**Four-axis SCARA assembly robot, 10 kg, 800 mm**

**Who needs it**
- A specialist robot maker sells it through dealers, who fit it to assembly benches and service it there with hand tools.

**Goals**
- 150 a year. Payload 10 kg, reach 800 mm, repeatability ±0.03 mm.
- Work as close in as 320 mm from the base axis, and 125° to either side.
- Tool stroke 180 mm or more.
- Speeds: 5 m/s in the plane at full reach, lift 450 mm/s, tool rotation 400°/s.
- Press parts in with 500 N, straight down, anywhere in reach.
- No homing move after switch-on. The tool must not drop when power fails.
- A runaway must not damage cables or joint bearings.
- A dealer can change the cable set with only covers removed.

**Fits**
- Bench: four M12 threads on 195 x 190 mm and two 6 mm dowels.
- Foot within 280 x 240 mm; connections at the rear. Height under 1,000 mm. Mass under 60 kg, for two people with slings.
- Existing grippers clamp on a 25 mm round shaft, 45 mm deep, with a set screw on a flat. Air passes through the shaft, 10 mm bore or more.
- Grippers need 20 signal wires and three 6 mm air lines at the outer arm.
- Separate controller, one cable: 220 V, 1,950 W of motor power.

**Conditions**
- Dry factory hall, 5 to 40 °C. No grease on the work.
- ISO 10218-1; earthing to IEC 60204-1.

**Cost and making**
- Works cost under 8,000 dollars without controller.
- The maker is a machine shop with no foundry. Special tools must pay back within three years.

# The design

**What the bench and the press-fit ask**

At 800 mm, ±0.03 mm is an angle of 8 arcseconds. A 500 N press-fit there loads the shoulder bearing with 500 × 0.8 = 400 N m and the elbow with up to 200 N m. These two figures choose the joints; the 10 kg payload alone gives only 78 N m.

**1. Two equal links of 400 mm.** With the elbow folded to 140°, the tool comes in to 274 mm. Links of 500 and 300 mm would stop at 332 mm and miss the 320 mm asked. The shoulder also swings ±140°.

**2. Strain-wave reducers on the joint axes.** A planetary gearhead with 1 arcminute of backlash would give 0.23 mm at the tool. The shoulder takes a size 32 unit, 80:1, with a 750 W motor; the elbow a size 25 unit, 50:1, with 600 W. Each has its own crossed-roller bearing.

- Speed: motors at about 3,070 rpm give 230°/s and 368°/s. Outstretched, that is 4.01 × 0.8 + 6.42 × 0.4 = 5.8 m/s.
- Torque: the outstretched, loaded arm holds about 148 J at full shoulder speed, so its inertia is 18.4 kg m². The 395 N m peak brings it to speed in 0.19 s. The continuous rating is 150 N m, so hard cycles at full reach need pauses.
- O-rings at splines, adapters and motor flanges keep the grease in.

**3. Closed extruded links.** Milling the inner link from solid would start with 533 × 150 × 95 mm, or 20 kg of aluminium, most of it lost as chips. Castings need a foundry. A 6063 tube needs one die, which the cost aim favours. Its 14 mm floor and roof take the reducers' threads. The 10 kg payload bends this link by about 0.03 mm at the tool. The forearm is a second tube, 130 × 80 mm, with openings for the drives.

**4. A ball screw beside the tool shaft, with its own guide.** The screw stands 100 mm behind the tool, straight above its motor. Its 720 N rated thrust therefore tilts the carriage by 72 N m. Left to the 71 mm spline nut, that would put 1 kN on each end of the part that places the tool. Instead, two guide blocks 62 mm apart take it into a 50 × 15 mm steel column.

- A lead of 10 mm gives 512 mm/s at 3,070 rpm. The 400 W motor has a spring-applied brake.
- The drive is limited to 750 N down and 500 N up, to protect the elbow and shoulder bearings in a jam.
- Rail, screw and spline would fight each other if all were fixed by machining. The blocks lie on shims, and blocks, ball nut and head plate float until they are tightened in place.

**5. Tool rotation by gearhead and belt.** The shaft must slide 200 mm through its drive, so the motor stands 171 mm aside. A 20:1 gearhead and 28- and 56-tooth pulleys give 40:1 and 452°/s. The pulley halves the gearhead's backlash to 0.5 arcminute. At 23 N m the belt pulls 23 / 0.0446 = 516 N; it is 25 mm wide. The hub turns in two preloaded 7908 bearings.

**6. Stops that bend before anything costly breaks.** A steel pin under each moving link meets a block on the base or link below it.

- Shoulder: contact is at 140.4°. The 20 mm pin yields at about 34 kN, and the arm should stand by 143.6°.
- Elbow: a polyurethane pad comes first, then a 15 mm neck in the pin yields at 12 to 22 kN, under the bearing's 36 kN.

**7. Cables over the arm, not through it.** The motors fill the joint centres. Hollow joints would need each motor set aside with another belt. A 37 mm conduit arches from the base to the forearm and bypasses the inner link. Its base gland leans back 8° to clear the swinging link. A hatch in the forearm's floor lets plugs in and out, and the lift motor's leads run in a duct under that floor, away from the belt.

**8. Position kept without power.** All four encoders are absolute. A board in the base holds one lithium cell for each, with capacitors to bridge a cell change.

**How each family is made**

- Links and base body: 6063 extrusions, sawn, then milled where they mate.
- Plates, bridge, roll bracket and end caps: milled 6061. In the base's top plate, the reducer's seat and the motor adapter's bore are finished in one set-up, so that they share an axis.
- Spindle hub, housing and nut carrier: turned C45, so their seats stay round and hold their fit.
- Panel, hatch cover and shims: laser-cut; only the harness bracket is bent.
- Three covers: moulded ABS, 3 mm wall, 0.6° draft. Over three years' volume we estimate 40 dollars for each small cover against 90 printed.
- Bought: motors, reducers, gearhead, ball screw, spline, guide, bearings, pulleys, belt, connectors and glands.

**Order of assembly**

1. Screw top plate and stop block to the base body.
2. Fit both reducers, the shoulder pin and the elbow block to the inner link; join it to the base from inside.
3. Insert the shoulder drive; close the base with its foot.
4. Set the forearm on the elbow reducer; insert the elbow drive.
5. Fit spindle, pulley, gearhead and belt; tension the belt with two screws from the forearm's rear end.
6. Build the lift aside and set it on a dowel and a diamond pin. Fit its motor from below.
7. Pass the shaft up and lock it. Shim the guide blocks at the bottom of the stroke; tighten the head plate at the top.
8. Draw the harness in through gland and hatch, then fit rear panel and covers.

**Check against the brief**

- Reach 400 + 400 = 800 mm: met. Payload 10 kg: met; with 3 kg of carriage and shaft it weighs 128 N, and the lift may pull 500 N.
- Repeatability: to be tested. At rated thrust the inner link's bending alone moves the tool by about 0.2 mm, so press-fits are less exact than placing.
- Inner reach 274 mm (320 asked), swing ±140° (125°), stroke 200 mm (180): met.
- Speeds 5.8 m/s (5 asked), 512 mm/s (450), 452°/s (400): met.
- Press force 500 N: met by the drive, with 720 N rated; to be tested for the joint bearings. They should allow about 580 N m at the shoulder and 258 N m at the elbow, to be confirmed with their supplier. A jam at the drive's limits comes close: about 555 and 251 N m.
- No homing: met. Tool held without power: not shown. The lift brake must hold 128 N × 0.01 m / 2π = 0.2 N m; its rating must be checked on the motor's data sheet. The other axes have no brakes and can be pushed by hand.
- Runaway: missed at the main connector (see the last point); otherwise to be tested. The link would touch the conduit at about 144°, so the margin is small. Pin and block, or pin and pad, are renewed afterwards.
- Cable change with covers off: met. A new belt, however, needs the lift taken off. Changing the shoulder motor on the bench: not shown; it goes in before the foot, so its way out at the rear has to be tried.
- Bench bolts on 195 × 190 mm: met. Two 6 mm dowel holes are there, but the buyer must still confirm their places. Foot 245 × 210 mm (280 × 240 allowed), height 904 mm (1,000), connections on the rear panel: met. The taller cover that the air line needs must add less than 96 mm.
- Mass: met by the robot alone. It is specified at 53 kg, which is what the parts so far add up to. Lifting with slings: missed. There are no lifting eyes, so the folded arm could only be slung by its inner link. With no brakes, both joints could swing open on the sling: before release, a bolted transport bracket must lock them and carry eyes above the centre of gravity, which has to be worked out. The model doesn't have this bracket yet. It is lifted too, so together with the air line's parts it must weigh less than the 7 kg left.
- Gripper shaft 25 mm with a 45 mm flat and 51 mm free length: met. Air through the shaft: missed. The 12 mm bore is there, but no line leads to its upper end under the closed tower cover. It needs a rotary union and a coiled tube above the shaft, under a taller cover, as only 31 mm are free there at the top of the stroke. Whether the coil follows the stroke without rubbing has to be tried.
- 20 wires, three air lines: met. 220 V, 750 + 600 + 400 + 200 = 1,950 W: met. One controller cable: met, on 40 of the main connector's 42 poles.
- Temperature, grease and earthing: to be tested at 5 and 40 °C, for drips below the spline nut and by measuring the bonds. ISO 10218-1: to be tested, after a risk assessment.
- Works cost and payback of tools: not costed. Extruded links, bought drives and moulded covers serve it, but before release the parts must be priced against 8,000 dollars, and dies and moulds against three years' savings.
- One limit on use: folded behind the base, the lowered tool can reach the main connector, so the controller must keep it out of that space. A runaway gets past the controller's motion program: before release, a separate safety-rated monitor must cut the drives and brake the joints electrically before the tool gets there. Its stopping distance at full speed, still to be measured, must fit between the working area and the connector.

design.py (build123d, millimetres) builds the pieces and their assembly, and ends with product, the parts list, where each made piece names the folder of its shop programs. Its other words: bodies: what moves as one, the first standing still; joins: how the copies of a body hold; joints: a tree, each at 0 in the pose drawn; stops: copies that meet at the end of a range; couples: gears, screws, belts and cables; cables: drawn only; order: each copy with the way it comes from, and how far; show: about six seconds of the product at work; stands: false if it is held, hung or bolted down; mounted: what a wall, door or bench holds; in_place: wound, tied or threaded where it sits; carries: the load of its use; yearly: how many are made in a year; spec: the ratings, loads, sizes and flows of such a product; drives: what moves each axis; tools: tool points with their payload; unit: two parts of one bought reducer or screw; tolerances: datums, sizes and fits that matter, by piece. Part 1 of 4:

FILE: design.py
"""Four-axis SCARA assembly robot, 10 kg payload, 800 mm reach."""
import math
from functools import cache
from types import SimpleNamespace as Sizes

from build123d import *


def circle_of(d, count, start=0.0, x=0.0):
    """Places on a bolt circle."""
    turns = [math.radians(start + 360 * k / count) for k in range(count)]
    return [(x + d / 2 * math.cos(t), d / 2 * math.sin(t)) for t in turns]


def pairs(xs, y):
    """Places on both sides of the middle plane."""
    return [(x, side * y) for x in xs for side in (-1, 1)]


# ---------------------------------------------------------------- standards
PITCH = {3: 0.5, 4: 0.7, 5: 0.8, 6: 1.0, 8: 1.25}
CORE = {3: 2.5, 4: 3.3, 5: 4.2, 6: 5.0, 8: 6.8}
CLEAR = {3: 3.4, 4: 4.5, 5: 5.5, 6: 6.6, 8: 9.0}
COUNTERBORE = {4: (7.5, 4.5), 5: (9.5, 5.5), 6: (11, 7), 8: (14, 9)}
CAP_HEAD = {3: (5.5, 2.5), 4: (7, 3), 5: (8.5, 4), 6: (10, 5), 8: (13, 6)}  # ISO 4762: head, key
LOW_HEAD = {5: (8.5, 3.5, 3)}  # DIN 7984: head, height, key
BUTTON_HEAD = {3: (5.7, 1.65, 2), 4: (7.6, 2.2, 2.5)}  # ISO 7380: head, height, key
CLINCH = {4: (5.4, 7.9, 2)}  # shank, body, height
RUN_OUT = 3  # pitches drilled past a blind thread
LEAD_IN = 0.5  # chamfer of every seat and spigot
SLIP = 0.04  # play of a pilot, taken off the shaft
CLOSE = 0.02  # play of the ground pilots that centre the tool
PRESS = 0.02  # interference of a ring or plug that is pressed in
CORD, GROOVE_W, GROOVE_DEPTH = 1.5, 2.1, 1.2  # O-rings
DOWEL_D, DOWEL_L, DOWEL_DEPTH = 6, 16, 9
DOWEL_GRIP, PIN_OVER = 0.03, 0.01  # the hole that a dowel is pressed into is reamed so far under size; an m6 shank is so far over
DIAMOND_LAND, DIAMOND_ANGLE = 0.25, 30  # a pin that only clocks is relieved to two lands, so wide in diameters
FINE_PITCH, RELIEF_W, RELIEF_DEPTH = 1.5, 3, 1.15  # turned threads and their DIN 76 relief
DSUB = Sizes(pitch=33.3, shell=25.3, flange=(12.5, 39.1), back=(10.7, 27.5), cutout=(11.5, 28.5))  # D-sub HD 26, IEC 60807 shell size 2
DSUB_LOCKS = pairs((0,), DSUB.pitch / 2)

# ---------------------------------------------------------------- axes
INNER_REACH, OUTER_REACH = 400, 400
J2_X = -INNER_REACH
TOOL_X = J2_X - OUTER_REACH
LIFT_OFFSET, GUIDE_OFFSET = 100, 50  # ball screw and guide rail behind the tool axis
ROLL_OFFSET = 171  # centres of a 555-5M belt on 28 and 56 teeth
LIFT_X, GUIDE_X, ROLL_X = TOOL_X + LIFT_OFFSET, TOOL_X + GUIDE_OFFSET, TOOL_X + ROLL_OFFSET
SWING, ROLL_SWING = 140, 360
STROKE, RISE = 200, 10
LEAD = 10

# ---------------------------------------------------------------- base (origin: J1 on the floor)
BASE_FRONT, BASE_REAR, BASE_W, BASE_H, BASE_CORNER = -76, 169, 170, 250, 2
BASE_WALL, BASE_INNER_R = 12, 8
FOOT_W, FOOT_T = 210, 20
RIB_X = [-52 + 65 * k for k in range(4)]
RIB_Y, RIB_W, RIB_FILLET = 66, 16, 3
RIB_HOLES = pairs(RIB_X, RIB_Y)
RIB_THREAD = 18
FOOT_BOLT_D, FOOT_BOLT_Y = 13, 95  # for ISO 4762 M12 screws on ISO 7092 washers, 20 across
FOOT_BOLTS = pairs((RIB_X[0], RIB_X[-1]), FOOT_BOLT_Y)
FOOT_PINS = [(RIB_X[-1] - 16, -FOOT_BOLT_Y), (RIB_X[0] + 16, FOOT_BOLT_Y)]  # for the table's dowels
WALL_Y = BASE_W / 2 - BASE_WALL / 2
PORT_AHEAD, PORT_Y, PORT_D, PORT_BOSS, PORT_WELL_D, PORT_WELLS = 13, 74, 6.6, 20, 14, (10, 24)  # tie bolts hold the channel on the mill
TIE_PORTS = pairs((RIB_X[0] - PORT_AHEAD, RIB_X[-1] - PORT_AHEAD), PORT_Y)
BODY_DOWELS = [(-20, -WALL_Y), (110, WALL_Y)]
TOP_T, TOP_LIP, TOP_EDGE, TOP_PLAY = 20, 4, 1.5, 0.2  # let-in depth
TOP_RELIEF = 0.3  # the plate seats on the ribs, under its screws, and its lip stays clear of the walls
TOP_Z, LIP_Z = BASE_H - TOP_T, TOP_T - TOP_LIP + TOP_RELIEF
BODY_H = BASE_H - TOP_LIP - FOOT_T
PANEL_T, PANEL_W, PANEL_Z0, PANEL_Z1, PANEL_CORNER = 3, 166, 2, 246, 4
PANEL_SCREW_Y, PANEL_LOW, PANEL_HIGH, PANEL_THREAD = 78, 12, 238, 10
PANEL_X = BASE_REAR + PANEL_T
HAN_AT = (-51, 115)  # y, z on the panel
HAN_HOLES, HAN_CUTOUT = pairs((-16, 16), 41.5), (35, 60)  # Han 10B panel pattern
DSUB_AT, DSUB_SLOT = (52, 92), 3.2  # the slot passes both jack posts
AIR_PITCH, AIR_THREAD = 22, 12  # M12 x 1
PANEL_AIR = [(25, 41 + AIR_PITCH * k) for k in range(3)]
BASE_GLAND_X, GLAND_THREAD, GLAND_PITCH, GLAND_H, CONDUIT_D = 147, 36, 1.5, 41, 37
# The base's gland leans back on a slanted seat. The inner link clears the hose by 8.6 at its limit, and is still clear when the stop's pin has bent
GLAND_LEAN, GLAND_SEAT_W, GLAND_SINK = 8, 44, 3.2
BASE_EARTH = (158, -45)  # a screw in the foot
# inside the panel, each on two flush studs: the earth bar, and the terminal strip of the encoders' battery cores
BAR_AT, BAR_SIDE, BAR_L, BAR_PITCH, BAR_STUD_L = (-14, 115), 8, 76, 7, 16
STRIP_AT, STRIP_W, STRIP_H, STRIP_L, STRIP_PITCH, STRIP_FOOT_T, STRIP_STUD_L = (16, 135), 18, 14, 66, 6, 3, 10
BAR_HOLES, STRIP_HOLES, WAYS = pairs((0,), 33), pairs((0,), 29), 8
BONDS, BOND_T = 2, 0.8  # the rear pair of foot and top screws stand on ribbed contact washers

# harness bracket, which hangs from the top plate (origin: its web's root), and battery board, which lies on the foot
BRACKET_X, BRACKET_W, BRACKET_H, BRACKET_T, BRACKET_R = 88, 52, 45, 1.5, 1.5
BRACKET_FOOT, BRACKET_SHELF = 26, 30
BRACKET_SCREWS = pairs((-16,), 14)
TIE_SLOTS, TIE_SLOT = pairs((19,), 20), (10, 3)
BOARD_SIZE, BOARD_T, BOARD_CORNER, BOARD_X, BOARD_HOLE_D = 96, 1.6, 3, 100, 3.2
BOARD_HOLES = pairs((-43, 43), 43)
STANDOFF_L, STANDOFF_THREAD = 8, 6
CELL_D, CELL_L, CELL_AXIS = 14.3, 50.3, 9
CELL_PLACES = [(-9, -30 + 18 * k) for k in range(4)]
HOLDER_HOLES = [(x + side * 23.24, y - side * 6) for x, y in CELL_PLACES for side in (-1, 1)]  # Keystone 2460
HEADER_AT = (0, 41)

# ---------------------------------------------------------------- links (origin: inboard axis on the underside)
LINK = Sizes(z=294, front=-460, rear=73, w=140, h=95, floor=14, roof=14, room=116, room_r=6, screw_y=62)
ARM = Sizes(z=425, front=-459, rear=77, w=120, h=80, floor=14, roof=10, room=104, room_r=4, screw_y=54)
CROWN, EDGE_R = 5, 2
CAP_RIM, CAP_MIDDLE, CAP_EDGE_R, CAP_SCREW_IN = 6, 15, 1.5, 8
CAP_SPIGOT, CAP_PLAY, CAP_SEAT, CAP_THREAD = 4, 0.4, 3.5, 11
CAP_POCKET_RIM, CAP_POCKET_FLOOR, CAP_POCKET_R = 5, 3, 9
DECK_Z = ARM.z + ARM.h

# hat-type strain-wave units (origin: the circular spline's outer face, +z toward the link)
WAVE_1 = Sizes(ratio=80, spline_d=110, spline_h=20, spline_circle=100, ring_d=142, ring_h=24, ring_circle=130, race_d=114, pilot_d=118,
               generator_d=80, m=5, bore=82, web=TOP_T - 3, adapter_d=110, spigot=10, spline_seal=86, hat_seal=108, adapter_seal=79, dowel=(6, 30))
WAVE_2 = Sizes(ratio=50, spline_d=85, spline_h=17, spline_circle=77, ring_d=110, ring_h=19, ring_circle=100, race_d=88, pilot_d=90,
               generator_d=62, m=4, bore=64, web=10, adapter_d=86, spigot=8, spline_seal=67, hat_seal=80, adapter_seal=61, dowel=(4, 20))
WAVE_SCREWS, WAVE_PILOT, HAT_T, RING_THREAD = 12, 3, 3, 16
PILOT_GAP = 0.1  # the hat's pilot stays off its pocket's floor, so that the rim seats
ADAPTER_T, ADAPTER_BORE, ADAPTER_GROOVE_Z = 12, 44, 3
ADAPTER_DOWEL_ROOM = 0.2  # its pilot alone centres an adapter; the dowel lines up its screw holes
WASHER_D, WASHER_T, WASHER_HOLES = 34, 3, circle_of(27, 3, 60)

# Hard stops: a steel pin screwed through the moving link's floor meets a dowelled block on the link below. In a runaway at full speed and load
# the pin bends, and it is renewed with what it struck; its root holds 1300 N m.
#   J1, 148 J: the pin meets the bare block at 140.4 degrees and bends at 570 N m, 34 kN, so the link stands by 143.6; it would touch the hose at 144.
#   J2, 79 J: it meets a polyurethane pad, and its neck bends at 240 N m, 12 to 22 kN, under the 36 kN that the reducer's bearing takes.
STOP_D, STOP_H = 20, 25
STOP_1 = Sizes(block_r=82, half_angle=27, screw_angle=22, dowel_angles=(-8, 8), padded=False, pin_r=89, pin_l=39, collar_t=12, necked=False)
STOP_2 = Sizes(block_r=70, half_angle=23, screw_angle=10, dowel_angles=(0,), padded=True, pin_r=74, pin_l=32, collar_t=4, necked=True)
PIN_THREAD, PIN_SHANK, PIN_COLLAR_D = 24, 14, 34
NECK_D, NECK_L, NECK_R, NECK_END = 15, 11, 2, -16  # from the link's underside
PIN_KEY, KEY_PLAY, PIN_SOCKET, PIN_CHIP_ROOM = 10, 0.1, 8, 3  # a hexagon socket in the nose
PAD_BACK, PAD_BULB, PAD_BULB_IN, PAD_GRIP = 2, 6, 2, 0.3  # a pad is the block's round end, bonded on and keyed by a bulb
STOP_DOWEL_D, STOP_DOWEL_L, STOP_DOWEL_DEPTH = 10, 28, 15  # hardened
STOP_DOWEL_GRIP = 0.04  # they are pressed into the top plate and through the inner link's whole roof; the blocks slip over them
STOP_DOWEL_PLAY = 0.05  # in the blocks

# servo motors (origin: the mounting face, shaft along +z)
FRAME_80 = Sizes(side=80, pilot=70, circle=90, m=5, flange=8, shaft_d=19, shaft_l=35, key=(6, 20), seal=74)
FRAME_60 = Sizes(side=60, pilot=50, circle=70, m=4, flange=7, shaft_d=14, shaft_l=30, key=(5, 16), seal=54)
MOTOR_1 = Sizes(frame=FRAME_80, length=125, brake=0, keyed=True)
MOTOR_2 = Sizes(frame=FRAME_60, length=135, brake=0, keyed=True)
MOTOR_3 = Sizes(frame=FRAME_60, length=122, brake=30, keyed=False)
MOTOR_4 = Sizes(frame=FRAME_60, length=72, brake=0, keyed=False)
MOTOR_PILOT, ENCODER_L = 3, 26
PLUG_Y, PLUG_W, PLUG_L, PLUG_T, PLUG_NOSE = 9, 16, 22, 10, 5
PLUG_FACES = (10, 12), (13, 8)  # power and encoder: neither plug enters the other's socket

# openings in the forearm
ELBOW_WINDOW_D, ADAPTER_SEAT_D = 90, 88
ELBOW_NOTCH_X, ELBOW_NOTCH_W = -49, 28  # passes J2's plugs
SPINDLE_WINDOW_D, CHANNEL_W = 92, 52
ROLL_WINDOW, ROLL_WINDOW_REAR, WINDOW_R = (66, 100), 5, 6  # longer at the rear, where J4's plugs pass
ACCESS_D = 9
ARM_GLAND_X, DECK_SOCKET_X, DECK_AIR_X = -86, -135, -156
DECK_CUTOUT, DECK_CUTOUT_R = (13, 36), 4
DECK_SCREW_Y = 23.5
DECK_SCREWS = pairs((DECK_SOCKET_X,), DECK_SCREW_Y)
DECK_AIR = [(DECK_AIR_X, AIR_PITCH * k) for k in (-1, 0, 1)]
# The harness bay is wired through a hatch in the floor. From there J3's leads run in a duct in the underside, which keeps the floor between
# them and the belt, straight into the lift motor's cover. One plate closes hatch and duct
HATCH_FRONT, HATCH_REAR, HATCH_W, HATCH_R = -166, -100, 72, 8
DUCT_FRONT, DUCT_W, DUCT_DEPTH, DUCT_LEADS = -266, 26, 10, pairs((5,), 5)  # the leads' z and y
CLEAT_X, CLEAT_W, CLEAT_T, CLEAT_SQUEEZE = (-173, -224), 30, 6, 0.6  # rubber cleats stand in cross slots
LID_FRONT, LID_REAR, LID_W, LID_TONGUE_W, LID_T, LID_R, LID_PLAY = -184, -93, 96, 48, 2, 4, 0.5
LID_SCREWS = pairs((-175, -105), 42) + pairs((-235,), 18)
ARM_EARTH, EARTH_POCKET_W, EARTH_POCKET_DEPTH = (-173, -27), 12, 7  # screwed from below, beside the hatch
POST_AT, POST_FLATS, POST_L, POST_THREAD = (-89, 17), 7, 50, 10  # the whole bundle is tied to it under the gland

# ---------------------------------------------------------------- covers
COVER_WALL, BOSS_D, BOSS_RIB, WELL_D, WELL_WALL, WELL_FLOOR = 3, 10, 1.8, 8, 2, 4
HOOD_FOOT_EDGE, HOOD_ROOT_R, HOOD_ROOT_RUN_OUT = 2, 3, 20  # the root's blend runs out at that angle where the foot is narrow
DRAFT = 0.6  # degrees on every upright wall
LEAN = math.tan(math.radians(DRAFT))
# elbow cap (origin: its middle on the deck)
ELBOW_SHIFT, ELBOW_D, ELBOW_W, ELBOW_H, ELBOW_EDGE = 10, 120, 96, 103, 3
ELBOW_CORNER, ELBOW_FLANGE_L, ELBOW_FLANGE_T, ELBOW_FLANGE_R = 8, 125, 15, 11
ELBOW_SCREWS = pairs((-55, 55), 40)
# lift motor cover (origin: its axis on the forearm's underside)
CAN_D, CAN_H, CAN_EDGE, CAN_FLANGE, CAN_FLANGE_T, CAN_FLANGE_R = 97, 134, 5, 102, 10, 11
CAN_SCREWS = pairs((-42, 42), 42)
# tower cover (origin: the tool axis at its rim)
TOWER_FRONT, TOWER_BOW, TOWER_REAR, TOWER_W, TOWER_CORNER = -41, 10, 208, 104, 12
TOWER_BACK, TOWER_H, TOWER_TOP_R, TOWER_EDGE = 132, 377, 13, 2.5
STEP_H, STEP_R, STEP_ROOT_R, SWEEP_EDGE = 105, 14, 12, 2
SWEEP_ROOT = COVER_WALL / 2  # rounds the outer sweep's root, and the corners behind both sweeps' edges
OUTER_SWEEP = [(88, 380), (86, 270), (84.5, 210), (81, 164), (72, 117), (57, 78), (38, 53), (14, 38), (-9, 33), (-56, 31)]
INNER_SWEEP = [(53, 380), (51, 324), (46, 248), (40, 194), (31, 147), (18, 115), (4, 100), (-10, 95), (-45, 94)]
CHEEK_FRONT, CHEEK_W, CHEEK_R = -38, 78, 21
NOSE_FRONT, NOSE_W, NOSE_R = -34, 70, 18
LEDGE_SCREWS, STEP_SCREWS = pairs((-30,), 41), pairs((133,), 41)  # from below, into bosses under the ledge and the step
TOWER_SCREWS = LEDGE_SCREWS + STEP_SCREWS
INSERT_D, INSERT_L, PILLAR_L, PILLAR_THREAD = 5, 8, 85, 10

# ---------------------------------------------------------------- lift (origins: the tool axis on each underside)
PLINTH_RIM, PLINTH_T, PLINTH_CORNER = 3, 24, 2
PLINTH_FACE, PLINTH_PLAY = 22, 0.3  # the cover stands in a recess
GATE_X, GATE_W = 50, 12  # the cover's gate, on its far rim
GATE_ROOM, GATE_POCKET, GATE_POCKET_R = 1, (24, 10), 4  # the recess is widened there, to clear the gate's stub
PLINTH_SCREWS, PLINTH_DOWELS = pairs((44, 110), 39), pairs((82,), 41)
PLINTH_SHAFT_D, PLINTH_WINDOW = 32, (66, 96)
TOWER_Z = DECK_Z + PLINTH_FACE
B7001 = Sizes(bore=12, d=28, w=8, split=17.1)
B6000 = Sizes(bore=10, d=26, w=8, split=15.1, ball=4.8)
B7904 = Sizes(bore=20, d=37, w=9, split=26)
B7908 = Sizes(bore=40, d=62, w=12, split=48, ball=6.35)
RETAINER_SPIGOT = 2.5
STAND_OFF = 0.5  # keeps a second face clear, so that screws clamp the first whatever the bearings' widths
SCREW_CAP = Sizes(d=50, t=6, seat=B7001.d, bore=23, circle=40, m=4)
SHAFT_CAP = Sizes(d=50, t=5, seat=B7904.d, bore=32, circle=44, m=3)
SHAFT_SPACER = Sizes(bore=B7904.bore + SLIP, d=25, l=8)  # lifts the locknut's flats above the cap's screws
SCREW_SEAT_Z = PLINTH_FACE + STAND_OFF - RETAINER_SPIGOT - 2 * B7001.w
SCREW_D, SCREW_END_D, SCREW_THREAD_L = 16, 10, 14
# The head bearing is pressed onto the screw against a collar; its outer ring slides in the head plate, with room to float.
SCREW_COLLAR_D, SCREW_COLLAR_L, SCREW_FLOAT = 13, 2, 1
HEAD_SEAT_D, HEAD_SEAT_DEPTH = B6000.d + CLOSE, B6000.w + SCREW_FLOAT
NUT_D, NUT_L, NUT_FLANGE_D, NUT_FLATS, NUT_FLANGE_T = 28, 57, 48, 40, 10  # SFU1610
NUT_HOLES = [p for p in circle_of(38, 8) if abs(p[1]) > 1]
# The screw's offset thrust (75 N m at most) goes by two guide blocks into a steel column, which stands edgewise beside the bridge.
# Rail, screw and spline are brought into line at assembly: the blocks lie on shims, and blocks, ball nut and head plate float until they are screwed tight.
FLOAT, HEAD_HOLE_D = 0.6, 7
SHIM_L, SHIM_T = 40, 0.5  # picked from 0.2 to 0.8, in steps of 0.02
COLUMN_W, COLUMN_T, COLUMN_Y, COLUMN_SEAT, COLUMN_RELIEF = 50, 15, 18.5, 4, 6
COLUMN_FOOT_SCREWS, COLUMN_HEAD_SCREWS = (-17, 17), (-16, 16)  # across its width
COLUMN_FOOT_THREAD, COLUMN_HEAD_THREAD = 18, 13
RAIL_W, RAIL_H, RAIL_L, RAIL_PITCH, RAIL_SCREWS, RAIL_SINK, RAIL_SEAT = 15, 12.5, 340, 60, 6, 5.3, 1  # EGR15U
RAIL_ROOM = 0.3  # the rail is pushed against one flank of its groove as it is screwed down; the other stays clear
BLOCK_W, BLOCK_L, BLOCK_BODY, BLOCK_UNDER, BLOCK_TOP, BLOCK_THREAD = 34, 56.8, 39.8, 4.5, 24, 6  # EGH15CA
BLOCK_HOLES, BLOCK_SPAN, BLOCK_SEAT = pairs((-13, 13), 13), 62, 1.5
BLOCK_Y = COLUMN_Y - COLUMN_T / 2 + RAIL_SEAT - BLOCK_TOP  # the blocks' face, on whose shims the bridge's web lies
BRIDGE_T, BRIDGE_W, BRIDGE_TAIL, BRIDGE_CORNER, BRIDGE_THREAD = 30, 50, 22, 6, 12
WEB_W, WEB_H, WEB_ROOT_R, NOTCH_W = 46, 100, 11, 54
SHAFT_SEAT_Z = BRIDGE_T + STAND_OFF - RETAINER_SPIGOT - 2 * B7904.w
BUFFER_D, BUFFER_H, BUFFER_STUD, BUFFER_AT = 15, 25, 10, [(65, -20)]
BRIDGE_Z = TOWER_Z + BUFFER_H + WEB_H - BRIDGE_T + STROKE - RISE
HEAD_Z, HEAD_T, HEAD_W, HEAD_TAIL, HEAD_CORNER, HEAD_BORE = BRIDGE_Z + RISE + BRIDGE_T + BUFFER_H, 16, 52, 20, 4, 20
COLUMN_Z = TOWER_Z - COLUMN_SEAT
COLUMN_L = HEAD_Z - COLUMN_Z
COUPLING_D, COUPLING_HUB, COUPLING_GAP, COUPLING_SCREW_R = 30, 11, 13, 10.5  # jaw coupling, size 14
SCREW_END_Z = ARM.z + FRAME_60.shaft_l + COUPLING_GAP

# ---------------------------------------------------------------- roll
SHAFT_D, SHAFT_END_Z, SHAFT_FLAT, SHAFT_FLAT_L = 25, 238, 1, 45
SHAFT_BORE, SHAFT_THREAD_L, TRACK_D = 12, 14, 4
COLLAR_Z, COLLAR_D, COLLAR_T, COLLAR_SLIT, COLLAR_SCREW_X, COLLAR_SEAT = 289, 54, 15, 1.5, 19, 6
SLEEVE_Z, SLEEVE_D = 326, 42
SLEEVE_L, SLEEVE_FLANGE_D, SLEEVE_FLANGE_T, SLEEVE_HOLES = 71, 65, 9, circle_of(52, 4, 45)  # LF25 spline nut, flange
HOUSING_D, HOUSING_DROP = 87, 42
HOUSING_PILOT, HOUSING_MOUTH, HOUSING_SHOULDER, HOUSING_HOLES, HOUSING_THREAD = 68, 73, 57, circle_of(79, 6, 30), 9
# Two angular-contact bearings stand back to back; the hub's nut clamps pulley, inner rings and a spacer that is ground to the housing's shoulder.
# Only the turning inner rings are pressed (k6); the outer rings slide into their seats (H6), on either side of the shoulder.
SPINDLE_SPACER = Sizes(bore=B7908.bore + SLIP, d=46, l=9)
SPINDLE_SPAN = 2 * B7908.w + SPINDLE_SPACER.l
SPINDLE_Z = ARM.z + ARM.floor - SPINDLE_SPAN
HUB_Z, HUB_FLANGE_D, HUB_BORE, HUB_THREAD, HUB_THREAD_L = SLEEVE_Z + SLEEVE_L, 66, 26, 35, 9
# A cup centres the spline nut by its ground body on the hub's flange, and clamps the nut's flange, whose rim stays clear.
CUP_D, CUP_FLOOR, CUP_PILOT = 71, 8, 5
CUP_Z = HUB_Z - SLEEVE_FLANGE_T - CUP_FLOOR
HUB_KEY, HUB_KEY_H, HUB_KEY_DEPTH = (12, 22), 8, 5  # DIN 6885 A
HUB_NUT_D, HUB_NUT_H = 52, 8  # KM7
# The belt pulls 520 N at rated torque and 900 N at peak, with 12 teeth in mesh; it is set to 450 N a strand.
BELT_PITCH, BELT_W, BELT_BACK, PITCH_LINE = 5, 25, 1.7, 0.57  # HTD 5M
TOOTH_D, TOOTH_SINK, TOOTH_FLARE, TOOTH_TIP_R = 3.2, 0.56, 6, 0.45
SMALL_TEETH, LARGE_TEETH, GEARHEAD_RATIO = 28, 56, 20
SMALL_D, LARGE_D = (n * BELT_PITCH / math.pi - 2 * PITCH_LINE for n in (SMALL_TEETH, LARGE_TEETH))
PULLEY_Z, PULLEY_BOSS_D, PULLEY_BOSS, PULLEY_FACE = ARM.z + ARM.floor, SPINDLE_SPACER.d, 5, 26
PULLEY_TOP = PULLEY_Z + PULLEY_BOSS + PULLEY_FACE
BELT_Z = PULLEY_Z + PULLEY_BOSS + (PULLEY_FACE - BELT_W) / 2
SMALL_FLANGE, SMALL_FLANGE_D = 1, 50
GEARHEAD_SIDE, GEARHEAD_L, GEARHEAD_PILOT, GEARHEAD_HOLES, GEARHEAD_THREAD = 60, 68, 56, circle_of(70, 4, 45), 10
OUTPUT_D, OUTPUT_DROP, OUTPUT_BOSS_D, OUTPUT_HOLES, OUTPUT_THREAD = 40, 11, 14, circle_of(26, 6), 8  # the gearhead's flange
SADDLE_L, SADDLE_W, SADDLE_T, SADDLE_GAP, SADDLE_CORNER = 64, 88, 10, 60, 2
SADDLE_H = PULLEY_BOSS + PULLEY_FACE + SMALL_FLANGE + OUTPUT_DROP
SADDLE_LEG_Y = (SADDLE_W + SADDLE_GAP) / 4
SADDLE_SLOTS, SADDLE_TRAVEL = pairs((-20, 8), SADDLE_LEG_Y), 4
PLUG_WAY, PLUG_WAY_R = 13, 5  # the near rear corner is cut down, so that J4's plugs pass under the forearm's roof
# two screws through a block on the floor draw the roll bracket back; a key reaches them through the hatch or from the forearm's rear cap
DRAW_Z, DRAW_THREAD = 21, 13
DRAW_SCREWS = [(side * SADDLE_LEG_Y, DRAW_Z) for side in (-1, 1)]
ANCHOR_T, ANCHOR_H, ANCHOR_SCREWS, ANCHOR_THREAD = 16, 28, pairs((0,), 20), 13
ANCHOR_OFFSET = ROLL_OFFSET + SADDLE_L / 2 + SADDLE_TRAVEL + ANCHOR_T / 2


# ================================================================ features
AXIS = [(0, 0)]
ON_BASE = (Align.CENTER, Align.CENTER, Align.MIN)


def disc(d, z0, z1, at=AXIS, mode=Mode.ADD, plane=Plane.XY):
    with Locations(*[plane * Pos(x, y, min(z0, z1)) for x, y in at]):
        Cylinder(d / 2, abs(z1 - z0), align=ON_BASE, mode=mode)


def holes(d, z0, z1, at=AXIS, plane=Plane.XY):
    disc(d, z0, z1, at, Mode.SUBTRACT, plane)


def drilled(d, mouth, floor, at, plane=Plane.XY):
    """A blind hole that ends in the drill's point."""
    holes(d, mouth, floor, at, plane)
    with Locations(*[plane * Pos(x, y, floor) * Rot(180 * (floor < mouth), 0, 0) for x, y in at]):
        Cone(d / 2, 0, 0.3 * d, align=ON_BASE, mode=Mode.SUBTRACT)


def seat(d, mouth, floor, at=AXIS):
    """A fitting bore with its lead-in."""
    holes(d, mouth, floor, at)
    with Locations(*[Pos(x, y, mouth) * Rot(180 * (floor < mouth), 0, 0) for x, y in at]):
        Cone(d / 2 + LEAD_IN, d / 2, LEAD_IN, align=ON_BASE, mode=Mode.SUBTRACT)


def tapped(m, mouth, depth, at, plane=Plane.XY):
    """A blind thread; a negative depth goes down from the mouth."""
    holes(m, mouth, mouth + depth, at, plane)
    holes(CORE[m], mouth, mouth + depth + math.copysign(RUN_OUT * PITCH[m], depth), at, plane)


def counterbored(m, head_face, far_face, at, plane=Plane.XY):
    d, depth = COUNTERBORE[m]
    holes(CLEAR[m], head_face, far_face, at, plane)
    holes(d, head_face, head_face + math.copysign(depth, far_face - head_face), at, plane)


def slab(sketch, z0, z1, mode=Mode.ADD):
    extrude(Pos(0, 0, min(z0, z1)) * sketch, abs(z1 - z0), dir=(0, 0, 1), mode=mode)


def oblong(x0, x1, w, r=0.0, y=0.0):
    with BuildSketch() as s:
        with Locations(((x0 + x1) / 2, y)):
            RectangleRounded(x1 - x0, w, r) if r else Rectangle(x1 - x0, w)
    return s.sketch


def centred(size, r=0.0, x=0.0, y=0.0):
    return oblong(x - size[0] / 2, x + size[0] / 2, size[1], r, y)


def bow_radius(half, rise):
    return (half**2 + rise**2) / (2 * rise)


def slot(x0, x1, w, y=0.0):
    with BuildSketch() as s:
        with Locations(((x0 + x1) / 2, y)):
            SlotOverall(x1 - x0, w)
    return s.sketch


def hexagon(across_flats):
    with BuildSketch() as s:
        RegularPolygon(across_flats / 2, 6, major_radius=False)
    return s.sketch


def polygon(points, plane=Plane.XY):
    with BuildSketch(plane) as s:
        with BuildLine():
            Polyline(*points, close=True)
        make_face()
    return s.sketch


def stepped(steps, inside=False):
    """The (radius, z) line of turned steps (diameter, from, to), each free corner with its lead-in."""
    line, out = [], -1 if inside else 1
    for k, (d, z0, z1) in enumerate(steps):
        for z, way, j in ((z0, 1, k - 1), (z1, -1, k + 1)):
            drop = out * (d - steps[j][0]) / 2 if 0 <= j < len(steps) else math.inf
            c = LEAD_IN if drop > 2.5 * LEAD_IN and z1 - z0 > 2 * LEAD_IN else 0
            line += [(d / 2 - out * c, z), (d / 2, z + way * c)][::way] if c else [(d / 2, z)]
    return line


def turned(outside, bore=None):
    """The half section of a turned piece."""
    back = stepped(bore, True) if bore else [(0, outside[0][1]), (0, outside[-1][2])]
    return polygon(stepped(outside) + back[::-1], Plane.XZ)


def face_groove(seal, z0, z1):
    revolve(Plane.XZ * centred((GROOVE_W, abs(z1 - z0)), 0, (seal + CORD) / 2, (z0 + z1) / 2), Axis.Z, mode=Mode.SUBTRACT)


def thread_relief(d, z):
    """The groove at a turned thread's root, from z up."""
    revolve(Plane.XZ * centred((2 * RELIEF_DEPTH, RELIEF_W), 0, d / 2, z + RELIEF_W / 2), Axis.Z, mode=Mode.SUBTRACT)


def lathe_piece(outside, bore=None):
    with BuildPart() as p:
        revolve(turned(outside, bore), Axis.Z)
    return p.part


# ================================================================ base
def base_outline(inset=0.0, front_r=BASE_CORNER, past=0.0):
    with BuildSketch() as s:
        add(oblong(BASE_FRONT + inset, BASE_REAR + past, BASE_W - 2 * inset))
        fillet(s.vertices().group_by(Axis.X)[0], front_r)
    return s.sketch


def foot_outline():
    return oblong(BASE_FRONT, BASE_REAR, FOOT_W, BASE_CORNER)


REAR_FACE = Plane.YZ.offset(BASE_REAR)
BOARD_THREADS = [(BOARD_X + x, y) for x, y in BOARD_HOLES]
BRACKET_THREADS = [(BRACKET_X - x, y) for x, y in BRACKET_SCREWS]
PLATE_THREAD = 10


def make_foot_plate():
    with BuildPart() as p:
        slab(foot_outline(), 0, FOOT_T)
        holes(FOOT_BOLT_D, 0, FOOT_T, FOOT_BOLTS)
        holes(DOWEL_D, 0, FOOT_T, FOOT_PINS)
        holes(DOWEL_D - DOWEL_GRIP, 0, FOOT_T, BODY_DOWELS)
        counterbored(8, 0, FOOT_T, RIB_HOLES)
        tapped(4, FOOT_T, -PLATE_THREAD, [BASE_EARTH])
        tapped(3, FOOT_T, -PLATE_THREAD, BOARD_THREADS)
        tapped(4, 0, -PANEL_THREAD, [(-PANEL_SCREW_Y, PANEL_LOW), (PANEL_SCREW_Y, PANEL_LOW)], REAR_FACE)
    return p.part


def base_section():
    """The extruded channel, open to the rear, with a rib for each pair of screws."""
    inner = BASE_W / 2 - BASE_WALL
    with BuildSketch() as s:
        add(base_outline())
        add(oblong(BASE_FRONT + BASE_WALL, BASE_REAR + 1, 2 * inner), mode=Mode.SUBTRACT)
        with Locations(*RIB_HOLES):
            Circle(RIB_W / 2)
        with Locations(*pairs(RIB_X, (RIB_Y + WALL_Y) / 2)):
            Rectangle(RIB_W, WALL_Y - RIB_Y)
        for side in (-1, 1):  # the first ribs run into the front wall, and the last have a boss for their port
            add(oblong(RIB_X[-1] - PORT_AHEAD - PORT_BOSS / 2, RIB_X[-1] + RIB_FILLET, PORT_BOSS, RIB_FILLET, side * PORT_Y))
            add(oblong(BASE_FRONT + BASE_WALL / 2, RIB_X[0], WALL_Y - RIB_Y + RIB_W / 2, y=side * (WALL_Y + RIB_Y - RIB_W / 2) / 2))
        roots = [v for v in s.vertices() if v.X < BASE_REAR - 1 and abs(abs(v.Y) - inner) < 0.01 or abs(v.X - BASE_FRONT - BASE_WALL) < 0.01]
        notches = [v for v in s.vertices() if abs(abs(v.Y) - PORT_Y + PORT_BOSS / 2) < 0.01 and RIB_X[-1] - RIB_W / 2 < v.X < RIB_X[-1]]
        fillet(roots + notches, RIB_FILLET)
        with Locations(*TIE_PORTS):
            Circle(PORT_D / 2, mode=Mode.SUBTRACT)
    return s.sketch


def make_base_body():
    rib_top = TOP_Z - FOOT_T
    with BuildPart() as p:
        slab(base_section(), 0, BODY_H)
        slab(base_outline(BASE_WALL, BASE_INNER_R, 1), rib_top, BODY_H, Mode.SUBTRACT)
        drilled(PORT_WELL_D, 0, PORT_WELLS[0], TIE_PORTS)
        drilled(PORT_WELL_D, BODY_H, BODY_H - PORT_WELLS[1], TIE_PORTS)
        tapped(8, 0, RIB_THREAD, RIB_HOLES)
        tapped(6, rib_top, -RIB_THREAD, RIB_HOLES)
        holes(DOWEL_D, 0, DOWEL_DEPTH, BODY_DOWELS)
        tapped(4, 0, -PANEL_THREAD, [(side * PANEL_SCREW_Y, PANEL_HIGH - FOOT_T) for side in (-1, 1)], REAR_FACE)
    return p.part


def spline_holes(wave):
    """The circular spline's screws: those that are sunk, and the four that also hold the adapter."""
    places = circle_of(wave.spline_circle, WAVE_SCREWS)
    return [p for k, p in enumerate(places) if k % 3], places[::3]


def spline_dowel(wave, way=-1):
    """One dowel, between two screws, clocks the circular spline and the adapter; way 1: the unit is upside down."""
    return circle_of(wave.spline_circle, 1, 90 + way * (90 - 180 / WAVE_SCREWS))


def ring_holes(wave, x=0.0):
    return circle_of(wave.ring_circle, WAVE_SCREWS, 180 / WAVE_SCREWS, x)


def stop_holes(stop, x=0.0):
    turn = math.radians(stop.screw_angle)
    return pairs((x + stop.block_r * math.cos(turn),), stop.block_r * math.sin(turn))


def stop_dowels(stop, x=0.0):
    return [place for angle in stop.dowel_angles for place in circle_of(2 * stop.block_r, 1, angle, x)]


def spline_seat(wave, face, way):
    """The circular spline's seat in a wall that runs from that face, up (1) or down (-1)."""
    inner = face + way * (WAVE_PILOT + wave.web)
    sunk, through = spline_holes(wave)
    seat(wave.spline_d, face, face + way * WAVE_PILOT)
    seat(wave.bore, inner, face)
    counterbored(wave.m, inner, face, sunk)
    holes(CLEAR[wave.m], inner, face, through)
    holes(wave.dowel[0] - DOWEL_GRIP, inner, face, spline_dowel(wave, way))


def top_spigot():
    return base_outline(BASE_WALL + TOP_PLAY, BASE_INNER_R + 1)


GLAND_SEAT = Plane(Pos(BASE_GLAND_X, 0, TOP_T - GLAND_SINK) * Rot(0, GLAND_LEAN, 0))


def gland_seat():
    """It runs out at the plate's rear edge."""
    return slot(-GLAND_SEAT_W / 2, GLAND_SEAT_W, GLAND_SEAT_W)


def make_top_plate():
    with BuildPart() as p:
        slab(base_outline(), LIP_Z, TOP_T)
        chamfer(p.edges().group_by(Axis.Z)[-1], TOP_EDGE)
        slab(top_spigot(), 0, LIP_Z)
        spline_seat(WAVE_1, TOP_T, -1)
        counterbored(6, TOP_T, 0, RIB_HOLES)
        holes(8, 0, TOP_T, stop_holes(STOP_1))
        holes(STOP_DOWEL_D - STOP_DOWEL_GRIP, TOP_T - STOP_DOWEL_L / 2, TOP_T, stop_dowels(STOP_1))
        tapped(4, 0, PLATE_THREAD, BRACKET_THREADS)
        extrude(GLAND_SEAT * gland_seat(), TOP_T, dir=GLAND_SEAT.z_dir, mode=Mode.SUBTRACT)
        holes(GLAND_THREAD, -2 * TOP_T, 0, plane=GLAND_SEAT)
    return p.part


# the panel lies flat: its x is the robot's y, its y the height
PANEL_SCREWS = [(side * PANEL_SCREW_Y, z) for z in (PANEL_LOW, PANEL_HIGH) for side in (-1, 1)]
HAN_SCREWS = [(HAN_AT[0] + y, HAN_AT[1] + z) for y, z in HAN_HOLES]
DSUB_POSTS = [(DSUB_AT[0] + y, DSUB_AT[1] + z) for y, z in DSUB_LOCKS]
BAR_STUDS = [(BAR_AT[0] + y, BAR_AT[1] + z) for y, z in BAR_HOLES]
STRIP_STUDS = [(STRIP_AT[0] + y, STRIP_AT[1] + z) for y, z in STRIP_HOLES]


def panel_outline():
    return centred((PANEL_W, PANEL_Z1 - PANEL_Z0), PANEL_CORNER, y=(PANEL_Z0 + PANEL_Z1) / 2)


def socket_cutout():
    with BuildSketch() as s:
        with Locations(DSUB_AT):
            RectangleRounded(*DSUB.cutout, 2)
            SlotCenterToCenter(DSUB.pitch, DSUB_SLOT, rotation=90)
    return s.sketch


def make_rear_panel():
    with BuildPart() as p:
        slab(panel_outline(), 0, PANEL_T)
        slab(centred(HAN_CUTOUT, 2, *HAN_AT), 0, PANEL_T, Mode.SUBTRACT)
        slab(socket_cutout(), 0, PANEL_T, Mode.SUBTRACT)
        holes(CLEAR[4], 0, PANEL_T, PANEL_SCREWS)
        holes(CLINCH[4][0], 0, PANEL_T, HAN_SCREWS)
        holes(4, 0, PANEL_T, BAR_STUDS)
        holes(3, 0, PANEL_T, STRIP_STUDS)
        holes(AIR_THREAD + 0.5, 0, PANEL_T, PANEL_AIR)
    return p.part


def make_harness_bracket():
    t, h = BRACKET_T, BRACKET_H
    with BuildPart() as p:
        with BuildSketch(Plane.XZ) as s:
            add(polygon([(-BRACKET_FOOT, 0), (t, 0), (t, h - t), (BRACKET_SHELF, h - t), (BRACKET_SHELF, h), (0, h), (0, t), (-BRACKET_FOOT, t)]))
            for corners, r in ((((0, t), (t, h - t)), BRACKET_R), (((t, 0), (0, h)), BRACKET_R + t)):
                fillet([v for v in s.vertices() if any(math.dist((v.X, v.Y), c) < 0.01 for c in corners)], r)
        extrude(amount=BRACKET_W / 2, both=True)
        holes(CLEAR[4], 0, t, BRACKET_SCREWS)
        for x, y in TIE_SLOTS:
            slab(centred(TIE_SLOT, 1, x, y), h - t, h, Mode.SUBTRACT)
    return p.part


def make_battery_board():
    with BuildPart() as p:
        slab(centred((BOARD_SIZE, BOARD_SIZE), BOARD_CORNER), 0, BOARD_T)
        holes(BOARD_HOLE_D, 0, BOARD_T, BOARD_HOLES)
        holes(2.64, 0, BOARD_T, HOLDER_HOLES)
    return p.part


# ================================================================ links
def tube_outline(tube):
    """Flat above and below, crowned at the sides; x across, y up from the underside."""
    half = tube.w / 2
    with BuildSketch() as s:
        with BuildLine():
            Line((-half, 0), (half, 0))
            ThreePointArc((half, 0), (half + CROWN, tube.h / 2), (half, tube.h))
            Line((half, tube.h), (-half, tube.h))
            ThreePointArc((-half, tube.h), (-half - CROWN, tube.h / 2), (-half, 0))
        make_face()
        fillet(s.vertices(), EDGE_R)
    return s.sketch


def tube_room(tube, inset=0.0, r=None):
    size = (tube.room - 2 * inset, tube.h - tube.floor - tube.roof - 2 * inset)
    return centred(size, r or tube.room_r, y=(tube.floor + tube.h - tube.roof) / 2)


def cap_screws(tube):
    return [(side * tube.screw_y, z) for z in (CAP_SCREW_IN, tube.h - CAP_SCREW_IN) for side in (-1, 1)]


def extruded_tube(tube):
    """A length of the link's profile, tapped at both ends for its caps."""
    start = Plane.YZ.offset(tube.front)
    extrude(start * tube_outline(tube), tube.rear - tube.front, dir=(1, 0, 0))
    extrude(start * tube_room(tube), tube.rear - tube.front, dir=(1, 0, 0), mode=Mode.SUBTRACT)
    tapped(4, tube.front, CAP_THREAD, cap_screws(tube), Plane.YZ)
    tapped(4, tube.rear, -CAP_THREAD, cap_screws(tube), Plane.YZ)


def pin_thread(stop, tube):
    holes(PIN_THREAD, 0, tube.floor, [(-stop.pin_r, 0)])


def make_inner_link():
    with BuildPart() as p:
        extruded_tube(LINK)
        seat(WAVE_1.pilot_d, 0, WAVE_PILOT)
        tapped(WAVE_1.m, 0, RING_THREAD, ring_holes(WAVE_1))
        pin_thread(STOP_1, LINK)
        seat(WAVE_2.pilot_d, LINK.h, LINK.h - WAVE_PILOT, [(J2_X, 0)])
        holes(WAVE_2.m, LINK.h - LINK.roof, LINK.h, ring_holes(WAVE_2, J2_X))
        holes(8, LINK.h - LINK.roof, LINK.h, stop_holes(STOP_2, J2_X))
        holes(STOP_DOWEL_D - STOP_DOWEL_GRIP, LINK.h - LINK.roof, LINK.h, stop_dowels(STOP_2, J2_X))
    return p.part


def from_tool(places, x=0.0):
    """Places about the tool axis, or about an axis x behind it, as seen from J2."""
    return [(u + x - OUTER_REACH, v) for u, v in places]


def motor_holes(frame):
    return circle_of(frame.circle, 4, 45)


def roll_window():
    middle, half = ROLL_OFFSET - OUTER_REACH, ROLL_WINDOW[0] / 2
    return oblong(middle - half, middle + half + ROLL_WINDOW_REAR, ROLL_WINDOW[1], WINDOW_R)


def elbow_notch():
    return oblong(ELBOW_NOTCH_X, ELBOW_NOTCH_X + ELBOW_NOTCH_W, ELBOW_NOTCH_W, WINDOW_R)


def roof_opening():
    """One opening under the plinth: for the spindle's screws, the coupling and the roll drive."""
    with BuildSketch() as s:
        with Locations((-OUTER_REACH, 0)):
            Circle(SPINDLE_WINDOW_D / 2)
        add(oblong(-OUTER_REACH, ROLL_OFFSET - OUTER_REACH, CHANNEL_W))
        add(roll_window())
    return s.sketch


def hatch():
    return oblong(HATCH_FRONT, HATCH_REAR, HATCH_W, HATCH_R)


def lead_duct():
    return oblong(DUCT_FRONT, HATCH_FRONT + HATCH_R, DUCT_W, WINDOW_R)


def cleat_slot(x):
    with BuildSketch() as s:
        with Locations((x, 0)):
            SlotCenterToCenter(CLEAT_W, CLEAT_T, rotation=90)
    return s.sketch


def earth_pocket():
    x, y = ARM_EARTH
    return slot(x - EARTH_POCKET_W / 2, HATCH_FRONT + 2 * HATCH_R, EARTH_POCKET_W, y)


ARM_FLOOR_M4 = from_tool(motor_holes(FRAME_60) + CAN_SCREWS, LIFT_OFFSET) + LID_SCREWS
ARM_ROOF_M4 = [(x + ELBOW_SHIFT, y) for x, y in ELBOW_SCREWS]
KEY_HOLE = (LIFT_X + COUPLING_SCREW_R - J2_X, SCREW_END_Z + COUPLING_HUB / 2 - ARM.z)  # x, z: in the far wall, to the coupling's clamp screw
ARM_SIDE = ARM.w / 2 + CROWN


def make_forearm():
    floor, ceiling = ARM.floor, ARM.h - ARM.roof
    with BuildPart() as p:
        extruded_tube(ARM)
        # floor
        holes(ADAPTER_SEAT_D, WAVE_PILOT + WAVE_2.web, floor)
        spline_seat(WAVE_2, 0, 1)
        pin_thread(STOP_2, ARM)
        seat(FRAME_60.pilot, 0, floor, from_tool(AXIS, LIFT_OFFSET))
        slab(hatch(), 0, floor, Mode.SUBTRACT)
        slab(lead_duct(), 0, DUCT_DEPTH, Mode.SUBTRACT)
        for x in CLEAT_X:
            slab(cleat_slot(x), 0, DUCT_DEPTH, Mode.SUBTRACT)
        slab(earth_pocket(), 0, EARTH_POCKET_DEPTH, Mode.SUBTRACT)
        counterbored(4, 0, floor, [POST_AT])
        seat(HOUSING_PILOT, 0, floor, from_tool(AXIS))
        holes(CLEAR[4], 0, floor, from_tool(HOUSING_HOLES))
        holes(ACCESS_D, 0, floor, from_tool(TOWER_SCREWS))
        holes(4, 0, floor, ARM_FLOOR_M4 + [ARM_EARTH])
        holes(5, 0, floor, from_tool(SADDLE_SLOTS, ROLL_OFFSET))
        counterbored(5, 0, floor, from_tool(ANCHOR_SCREWS, ANCHOR_OFFSET))
        # far wall
        holes(ACCESS_D, -ARM_SIDE, -ARM.room / 2, [KEY_HOLE], Plane.XZ)
        # roof
        holes(ELBOW_WINDOW_D, ceiling, ARM.h)
        slab(elbow_notch(), ceiling, ARM.h, Mode.SUBTRACT)
        slab(roof_opening(), ceiling - 1, ARM.h, Mode.SUBTRACT)
        slab(centred(DECK_CUTOUT, DECK_CUTOUT_R, DECK_SOCKET_X), ceiling, ARM.h, Mode.SUBTRACT)
        holes(GLAND_THREAD, ceiling, ARM.h, [(ARM_GLAND_X, 0)])
        holes(AIR_THREAD, ceiling, ARM.h, DECK_AIR)
        holes(3, ceiling, ARM.h, DECK_SCREWS)
        holes(4, ceiling, ARM.h, ARM_ROOF_M4)
        holes(6, ceiling, ARM.h, from_tool(PLINTH_SCREWS))
        holes(DOWEL_D - DOWEL_GRIP, ceiling, ARM.h, from_tool(PLINTH_DOWELS))
        holes(CLEAR[4], ceiling, ARM.h, from_tool(TOWER_SCREWS))
    return p.part


def lid_outline():
    """A plate under the hatch, and a tongue along the duct up to the lift motor's cover."""
    with BuildSketch() as s:
        add(oblong(LID_FRONT, LID_REAR, LID_W))
        add(oblong(LIFT_X - J2_X + CAN_FLANGE / 2 + LID_PLAY, LID_FRONT, LID_TONGUE_W))
        fillet(s.vertices(), LID_R)
    return s.sketch


def make_hatch_cover():
    with BuildPart() as p:
        slab(lid_outline(), 0, LID_T)
        holes(CLEAR[4], 0, LID_T, LID_SCREWS)
    return p.part


def cleat_outline():
    """Across the duct, y up from the cover: the cover squeezes it into its slot, and each notch grips a lead."""
    notch = LEAD_D - CLEAT_SQUEEZE
    with BuildSketch() as s:
        add(centred((CLEAT_W, DUCT_DEPTH + CLEAT_SQUEEZE), y=DUCT_DEPTH / 2))
        for z, y in DUCT_LEADS:
            with Locations((y, 0)):
                SlotCenterToCenter(2 * z, notch, rotation=90, mode=Mode.SUBTRACT)
    return s.sketch


def make_lead_cleat():
    with BuildPart() as p:
        slab(cleat_outline(), 0, CLEAT_T)
    return p.part


def cap_radius(tube):
    return bow_radius(tube.w / 2 + CROWN, CAP_MIDDLE - CAP_RIM)

def end_cap(tube):
    """Lies on the tube's section, its bowed face toward +z."""
    with BuildPart() as p:
        slab(tube_outline(tube), 0, CAP_MIDDLE + 1)
        with BuildSketch(Plane.XZ):
            with Locations((0, CAP_MIDDLE - cap_radius(tube))):
                Circle(cap_radius(tube))
        extrude(amount=-tube.h, mode=Mode.INTERSECT)
        fillet(p.faces().sort_by(Axis.Z)[-1].edges(), CAP_EDGE_R)
        slab(tube_room(tube, CAP_PLAY), -CAP_SPIGOT, 0)
        chamfer(p.edges().group_by(Axis.Z)[0], LEAD_IN)
        slab(tube_room(tube, CAP_POCKET_RIM, CAP_POCKET_R), -CAP_SPIGOT, CAP_POCKET_FLOOR, Mode.SUBTRACT)
        holes(CLEAR[4], 0, CAP_MIDDLE, cap_screws(tube))
        holes(COUNTERBORE[4][0], CAP_SEAT, CAP_MIDDLE, cap_screws(tube))
    return p.part


def make_link_cap():
    return end_cap(LINK)


def make_forearm_cap():
    return end_cap(ARM)


# ================================================================ shoulder and elbow
def adapter_steps(wave, frame):
    spigot, top = wave.bore - SLIP, wave.spigot
    outside = [(wave.adapter_d, -ADAPTER_T, 0), (spigot, 0, top)]
    recess = MOTOR_PILOT + 1 - ADAPTER_T
    return outside, [(frame.pilot, -ADAPTER_T, recess), (ADAPTER_BORE, recess, top)]


def adapter(wave, frame):
    with BuildPart() as p:
        revolve(turned(*adapter_steps(wave, frame)), Axis.Z)
        root = wave.bore / 2 - GROOVE_DEPTH
        revolve(Plane.XZ * centred((2 * GROOVE_DEPTH, GROOVE_W), 0, root + GROOVE_DEPTH, ADAPTER_GROOVE_Z + GROOVE_W / 2), Axis.Z, mode=Mode.SUBTRACT)
        face_groove(frame.seal, -ADAPTER_T, GROOVE_DEPTH - ADAPTER_T)
        holes(CLEAR[wave.m], -ADAPTER_T, 0, spline_holes(wave)[1])
        holes(wave.dowel[0] + ADAPTER_DOWEL_ROOM, -ADAPTER_T, 0, spline_dowel(wave))
        holes(frame.m, -ADAPTER_T, 0, motor_holes(frame))
    return p.part


def make_shoulder_adapter():
    return adapter(WAVE_1, FRAME_80)


def make_elbow_adapter():
    return adapter(WAVE_2, FRAME_60)


WASHER_STEPS = [(WASHER_D, 0, WASHER_T)], [(CLEAR[5], 0, WASHER_T)]


def make_generator_washer():
    with BuildPart() as p:
        revolve(turned(*WASHER_STEPS), Axis.Z)
        holes(CLEAR[3], 0, WASHER_T, WASHER_HOLES)
    return p.part


def pad_places(stop):
    """The centres of a block's round ends, x pointing out of the block."""
    return [Rot(0, 0, side * stop.half_angle) * Pos(stop.block_r, 0) * Rot(0, 0, side * 90) for side in (-1, 1)]


def keyholes(stop):
    return [tuple((at * Pos(-PAD_BACK - PAD_BULB_IN, 0)).position)[:2] for at in pad_places(stop)]


def stop_outline(stop):
    with BuildSketch() as s:
        with BuildLine(mode=Mode.PRIVATE):
            arc = CenterArc((0, 0), stop.block_r, -stop.half_angle, 2 * stop.half_angle)
        SlotArc(arc, STOP_D)
        for at in pad_places(stop) if stop.padded else ():
            add(at * oblong(-PAD_BACK, STOP_D, 2 * STOP_D), mode=Mode.SUBTRACT)
    return s.sketch


def stop_block(stop):
    with BuildPart() as p:
        slab(stop_outline(stop), 0, STOP_H)
        if stop.padded:
            holes(PAD_BULB, 0, STOP_H, keyholes(stop))
        counterbored(8, STOP_H, 0, stop_holes(stop))
        holes(STOP_DOWEL_D + STOP_DOWEL_PLAY, 0, STOP_DOWEL_DEPTH, stop_dowels(stop))
    return p.part


def pad_outline():
    with BuildSketch() as s:
        Circle(STOP_D / 2)
        add(oblong(-STOP_D, 0, 2 * STOP_D), mode=Mode.SUBTRACT)
        add(oblong(-PAD_BACK, 0, STOP_D))
        with Locations((-PAD_BACK - PAD_BULB_IN, 0)):
            Circle((PAD_BULB + PAD_GRIP) / 2)
    return s.sketch


def make_stop_pad():
    with BuildPart() as p:
        slab(pad_outline(), 0, STOP_H)
    return p.part


def make_shoulder_stop_block():
    return stop_block(STOP_1)


def make_elbow_stop_block():
    return stop_block(STOP_2)


def pin_steps(stop):
    """From the link's underside: nose, collar and thread."""
    return [(STOP_D, -stop.pin_l, -stop.collar_t), (PIN_COLLAR_D, -stop.collar_t, 0), (PIN_THREAD, 0, PIN_SHANK)]


def stop_pin(stop):
    with BuildPart() as p:
        revolve(turned(pin_steps(stop)), Axis.Z)
        thread_relief(PIN_THREAD, 0)
        if stop.necked:
            revolve(Plane.XZ * oblong(NECK_D / 2, PIN_COLLAR_D, NECK_L, NECK_R, NECK_END + NECK_L / 2), Axis.Z, mode=Mode.SUBTRACT)
        holes(PIN_KEY, -stop.pin_l, PIN_SOCKET + PIN_CHIP_ROOM - stop.pin_l)
        slab(hexagon(PIN_KEY + KEY_PLAY), -stop.pin_l, PIN_SOCKET - stop.pin_l, Mode.SUBTRACT)
    return p.part


def make_shoulder_stop_pin():
    return stop_pin(STOP_1)


def make_elbow_stop_pin():
    return stop_pin(STOP_2)


# ================================================================ lift
def tower_plan(inset=0.0, corner=None):
    """The cover's rim, bowed at the front."""
    half, rear, radius = TOWER_W / 2 - inset, TOWER_REAR - inset, bow_radius(TOWER_W / 2, TOWER_BOW) - inset
    tip = TOWER_FRONT - TOWER_BOW + inset
    front = tip + radius - math.sqrt(radius**2 - half**2)
    with BuildSketch() as s:
        with BuildLine():
            Polyline((front, -half), (rear, -half), (rear, half), (front, half))
            ThreePointArc((front, half), (tip, 0), (front, -half))
        make_face()
        fillet(s.vertices(), corner or TOWER_CORNER - inset)
    return s.sketch


def plinth_outline():
    return tower_plan(-PLINTH_RIM, PLINTH_CORNER)


def gate_pocket():
    return centred(GATE_POCKET, GATE_POCKET_R, GATE_X, (TOWER_W - GATE_POCKET[1]) / 2 + GATE_ROOM)


ON_LIFT = [(LIFT_OFFSET, 0)]
RETAINER_THREAD = 10


def retainer_holes(cap, x=0.0):
    return circle_of(cap.circle, 4, 45, x)


def on_column(across):
    return [(GUIDE_OFFSET + x, COLUMN_Y) for x in across]


def column_socket(grow=0.0):
    return centred((COLUMN_W + SLIP + 2 * grow, COLUMN_T + SLIP + 2 * grow), 0, GUIDE_OFFSET, COLUMN_Y)


COLUMN_CORNERS = [(GUIDE_OFFSET + x, COLUMN_Y + y) for x, y in pairs((-COLUMN_W / 2, COLUMN_W / 2), COLUMN_T / 2)]


def make_plinth():
    with BuildPart() as p:
        slab(plinth_outline(), 0, PLINTH_T)
        slab(tower_plan(-PLINTH_PLAY), PLINTH_FACE, PLINTH_T, Mode.SUBTRACT)
        slab(gate_pocket(), PLINTH_FACE, PLINTH_T, Mode.SUBTRACT)
        holes(PLINTH_SHAFT_D, 0, PLINTH_FACE)
        slab(centred(PLINTH_WINDOW, WINDOW_R, ROLL_OFFSET), 0, PLINTH_FACE, Mode.SUBTRACT)
        seat(B7001.d, PLINTH_FACE, SCREW_SEAT_Z, ON_LIFT)
        holes(SCREW_CAP.bore, 0, SCREW_SEAT_Z, ON_LIFT)
        tapped(SCREW_CAP.m, PLINTH_FACE, -RETAINER_THREAD, retainer_holes(SCREW_CAP, LIFT_OFFSET))
        slab(column_socket(), PLINTH_FACE - COLUMN_SEAT, PLINTH_FACE, Mode.SUBTRACT)
        extrude(Pos(0, 0, PLINTH_FACE) * column_socket(LEAD_IN), LEAD_IN, dir=(0, 0, -1), taper=45, mode=Mode.SUBTRACT)
        holes(COLUMN_RELIEF, PLINTH_FACE - COLUMN_SEAT, PLINTH_FACE, COLUMN_CORNERS)
        counterbored(8, 0, PLINTH_FACE, on_column(COLUMN_FOOT_SCREWS))
        tapped(4, PLINTH_FACE, -BUFFER_STUD - 1, BUFFER_AT)
        counterbored(6, PLINTH_FACE, 0, PLINTH_SCREWS)
        holes(DOWEL_D, 0, PLINTH_FACE, PLINTH_DOWELS)
        holes(CLEAR[4], 0, PLINTH_FACE, TOWER_SCREWS)
    return p.part


def retainer_steps(cap):
    return [(cap.seat - SLIP, -RETAINER_SPIGOT, 0), (cap.d, 0, cap.t)], [(cap.bore, -RETAINER_SPIGOT, cap.t)]


def retainer(cap):
    with BuildPart() as p:
        revolve(turned(*retainer_steps(cap)), Axis.Z)
        holes(CLEAR[cap.m], 0, cap.t, retainer_holes(cap))
    return p.part


def make_screw_bearing_cap():
    return retainer(SCREW_CAP)


def make_shaft_bearing_cap():
    return retainer(SHAFT_CAP)


def spacer_steps(spacer, stock=0.0):
    return [(spacer.d, -stock, spacer.l + stock)], [(spacer.bore, -stock, spacer.l + stock)]


def make_shaft_spacer():
    return lathe_piece(*spacer_steps(SHAFT_SPACER))


# the column lies flat: its x is the height above its foot, and the rail's groove is in its upper face
RAIL_HOLES = [(k * RAIL_PITCH - (RAIL_SCREWS - 1) * RAIL_PITCH / 2, 0) for k in range(RAIL_SCREWS)]  # from the rail's middle
RAIL_MIDDLE = (COLUMN_L + COLUMN_SEAT) / 2
RAIL_THREADS = [(RAIL_MIDDLE + x, y) for x, y in RAIL_HOLES]


def column_outline(stock=0.0):
    return oblong(-stock, COLUMN_L, COLUMN_W)


def rail_groove(past=0.0):
    return oblong(-past, COLUMN_L + past, RAIL_W + RAIL_ROOM, y=RAIL_ROOM / 2)


def in_column_end(across):
    return [(y, COLUMN_T / 2) for y in across]


def make_guide_column():
    with BuildPart() as p:
        slab(column_outline(), 0, COLUMN_T)
        slab(rail_groove(), COLUMN_T - RAIL_SEAT, COLUMN_T, Mode.SUBTRACT)
        holes(4, 0, COLUMN_T, RAIL_THREADS)
        tapped(8, 0, COLUMN_FOOT_THREAD, in_column_end(COLUMN_FOOT_SCREWS), Plane.YZ)
        tapped(6, COLUMN_L, -COLUMN_HEAD_THREAD, in_column_end(COLUMN_HEAD_SCREWS), Plane.YZ)
    return p.part


def bridge_outline():
    half, tail = BRIDGE_W / 2, LIFT_OFFSET + BRIDGE_TAIL
    with BuildSketch() as s:
        with BuildLine():
            Polyline((0, -half), (tail, -half), (tail, half), (0, half))
            ThreePointArc((0, half), (-half, 0), (0, -half))
        make_face()
        fillet(s.vertices().group_by(Axis.X)[-1], BRIDGE_CORNER)
    return s.sketch


BRIDGE_NUT_HOLES = [(LIFT_OFFSET + x, y) for x, y in NUT_HOLES]
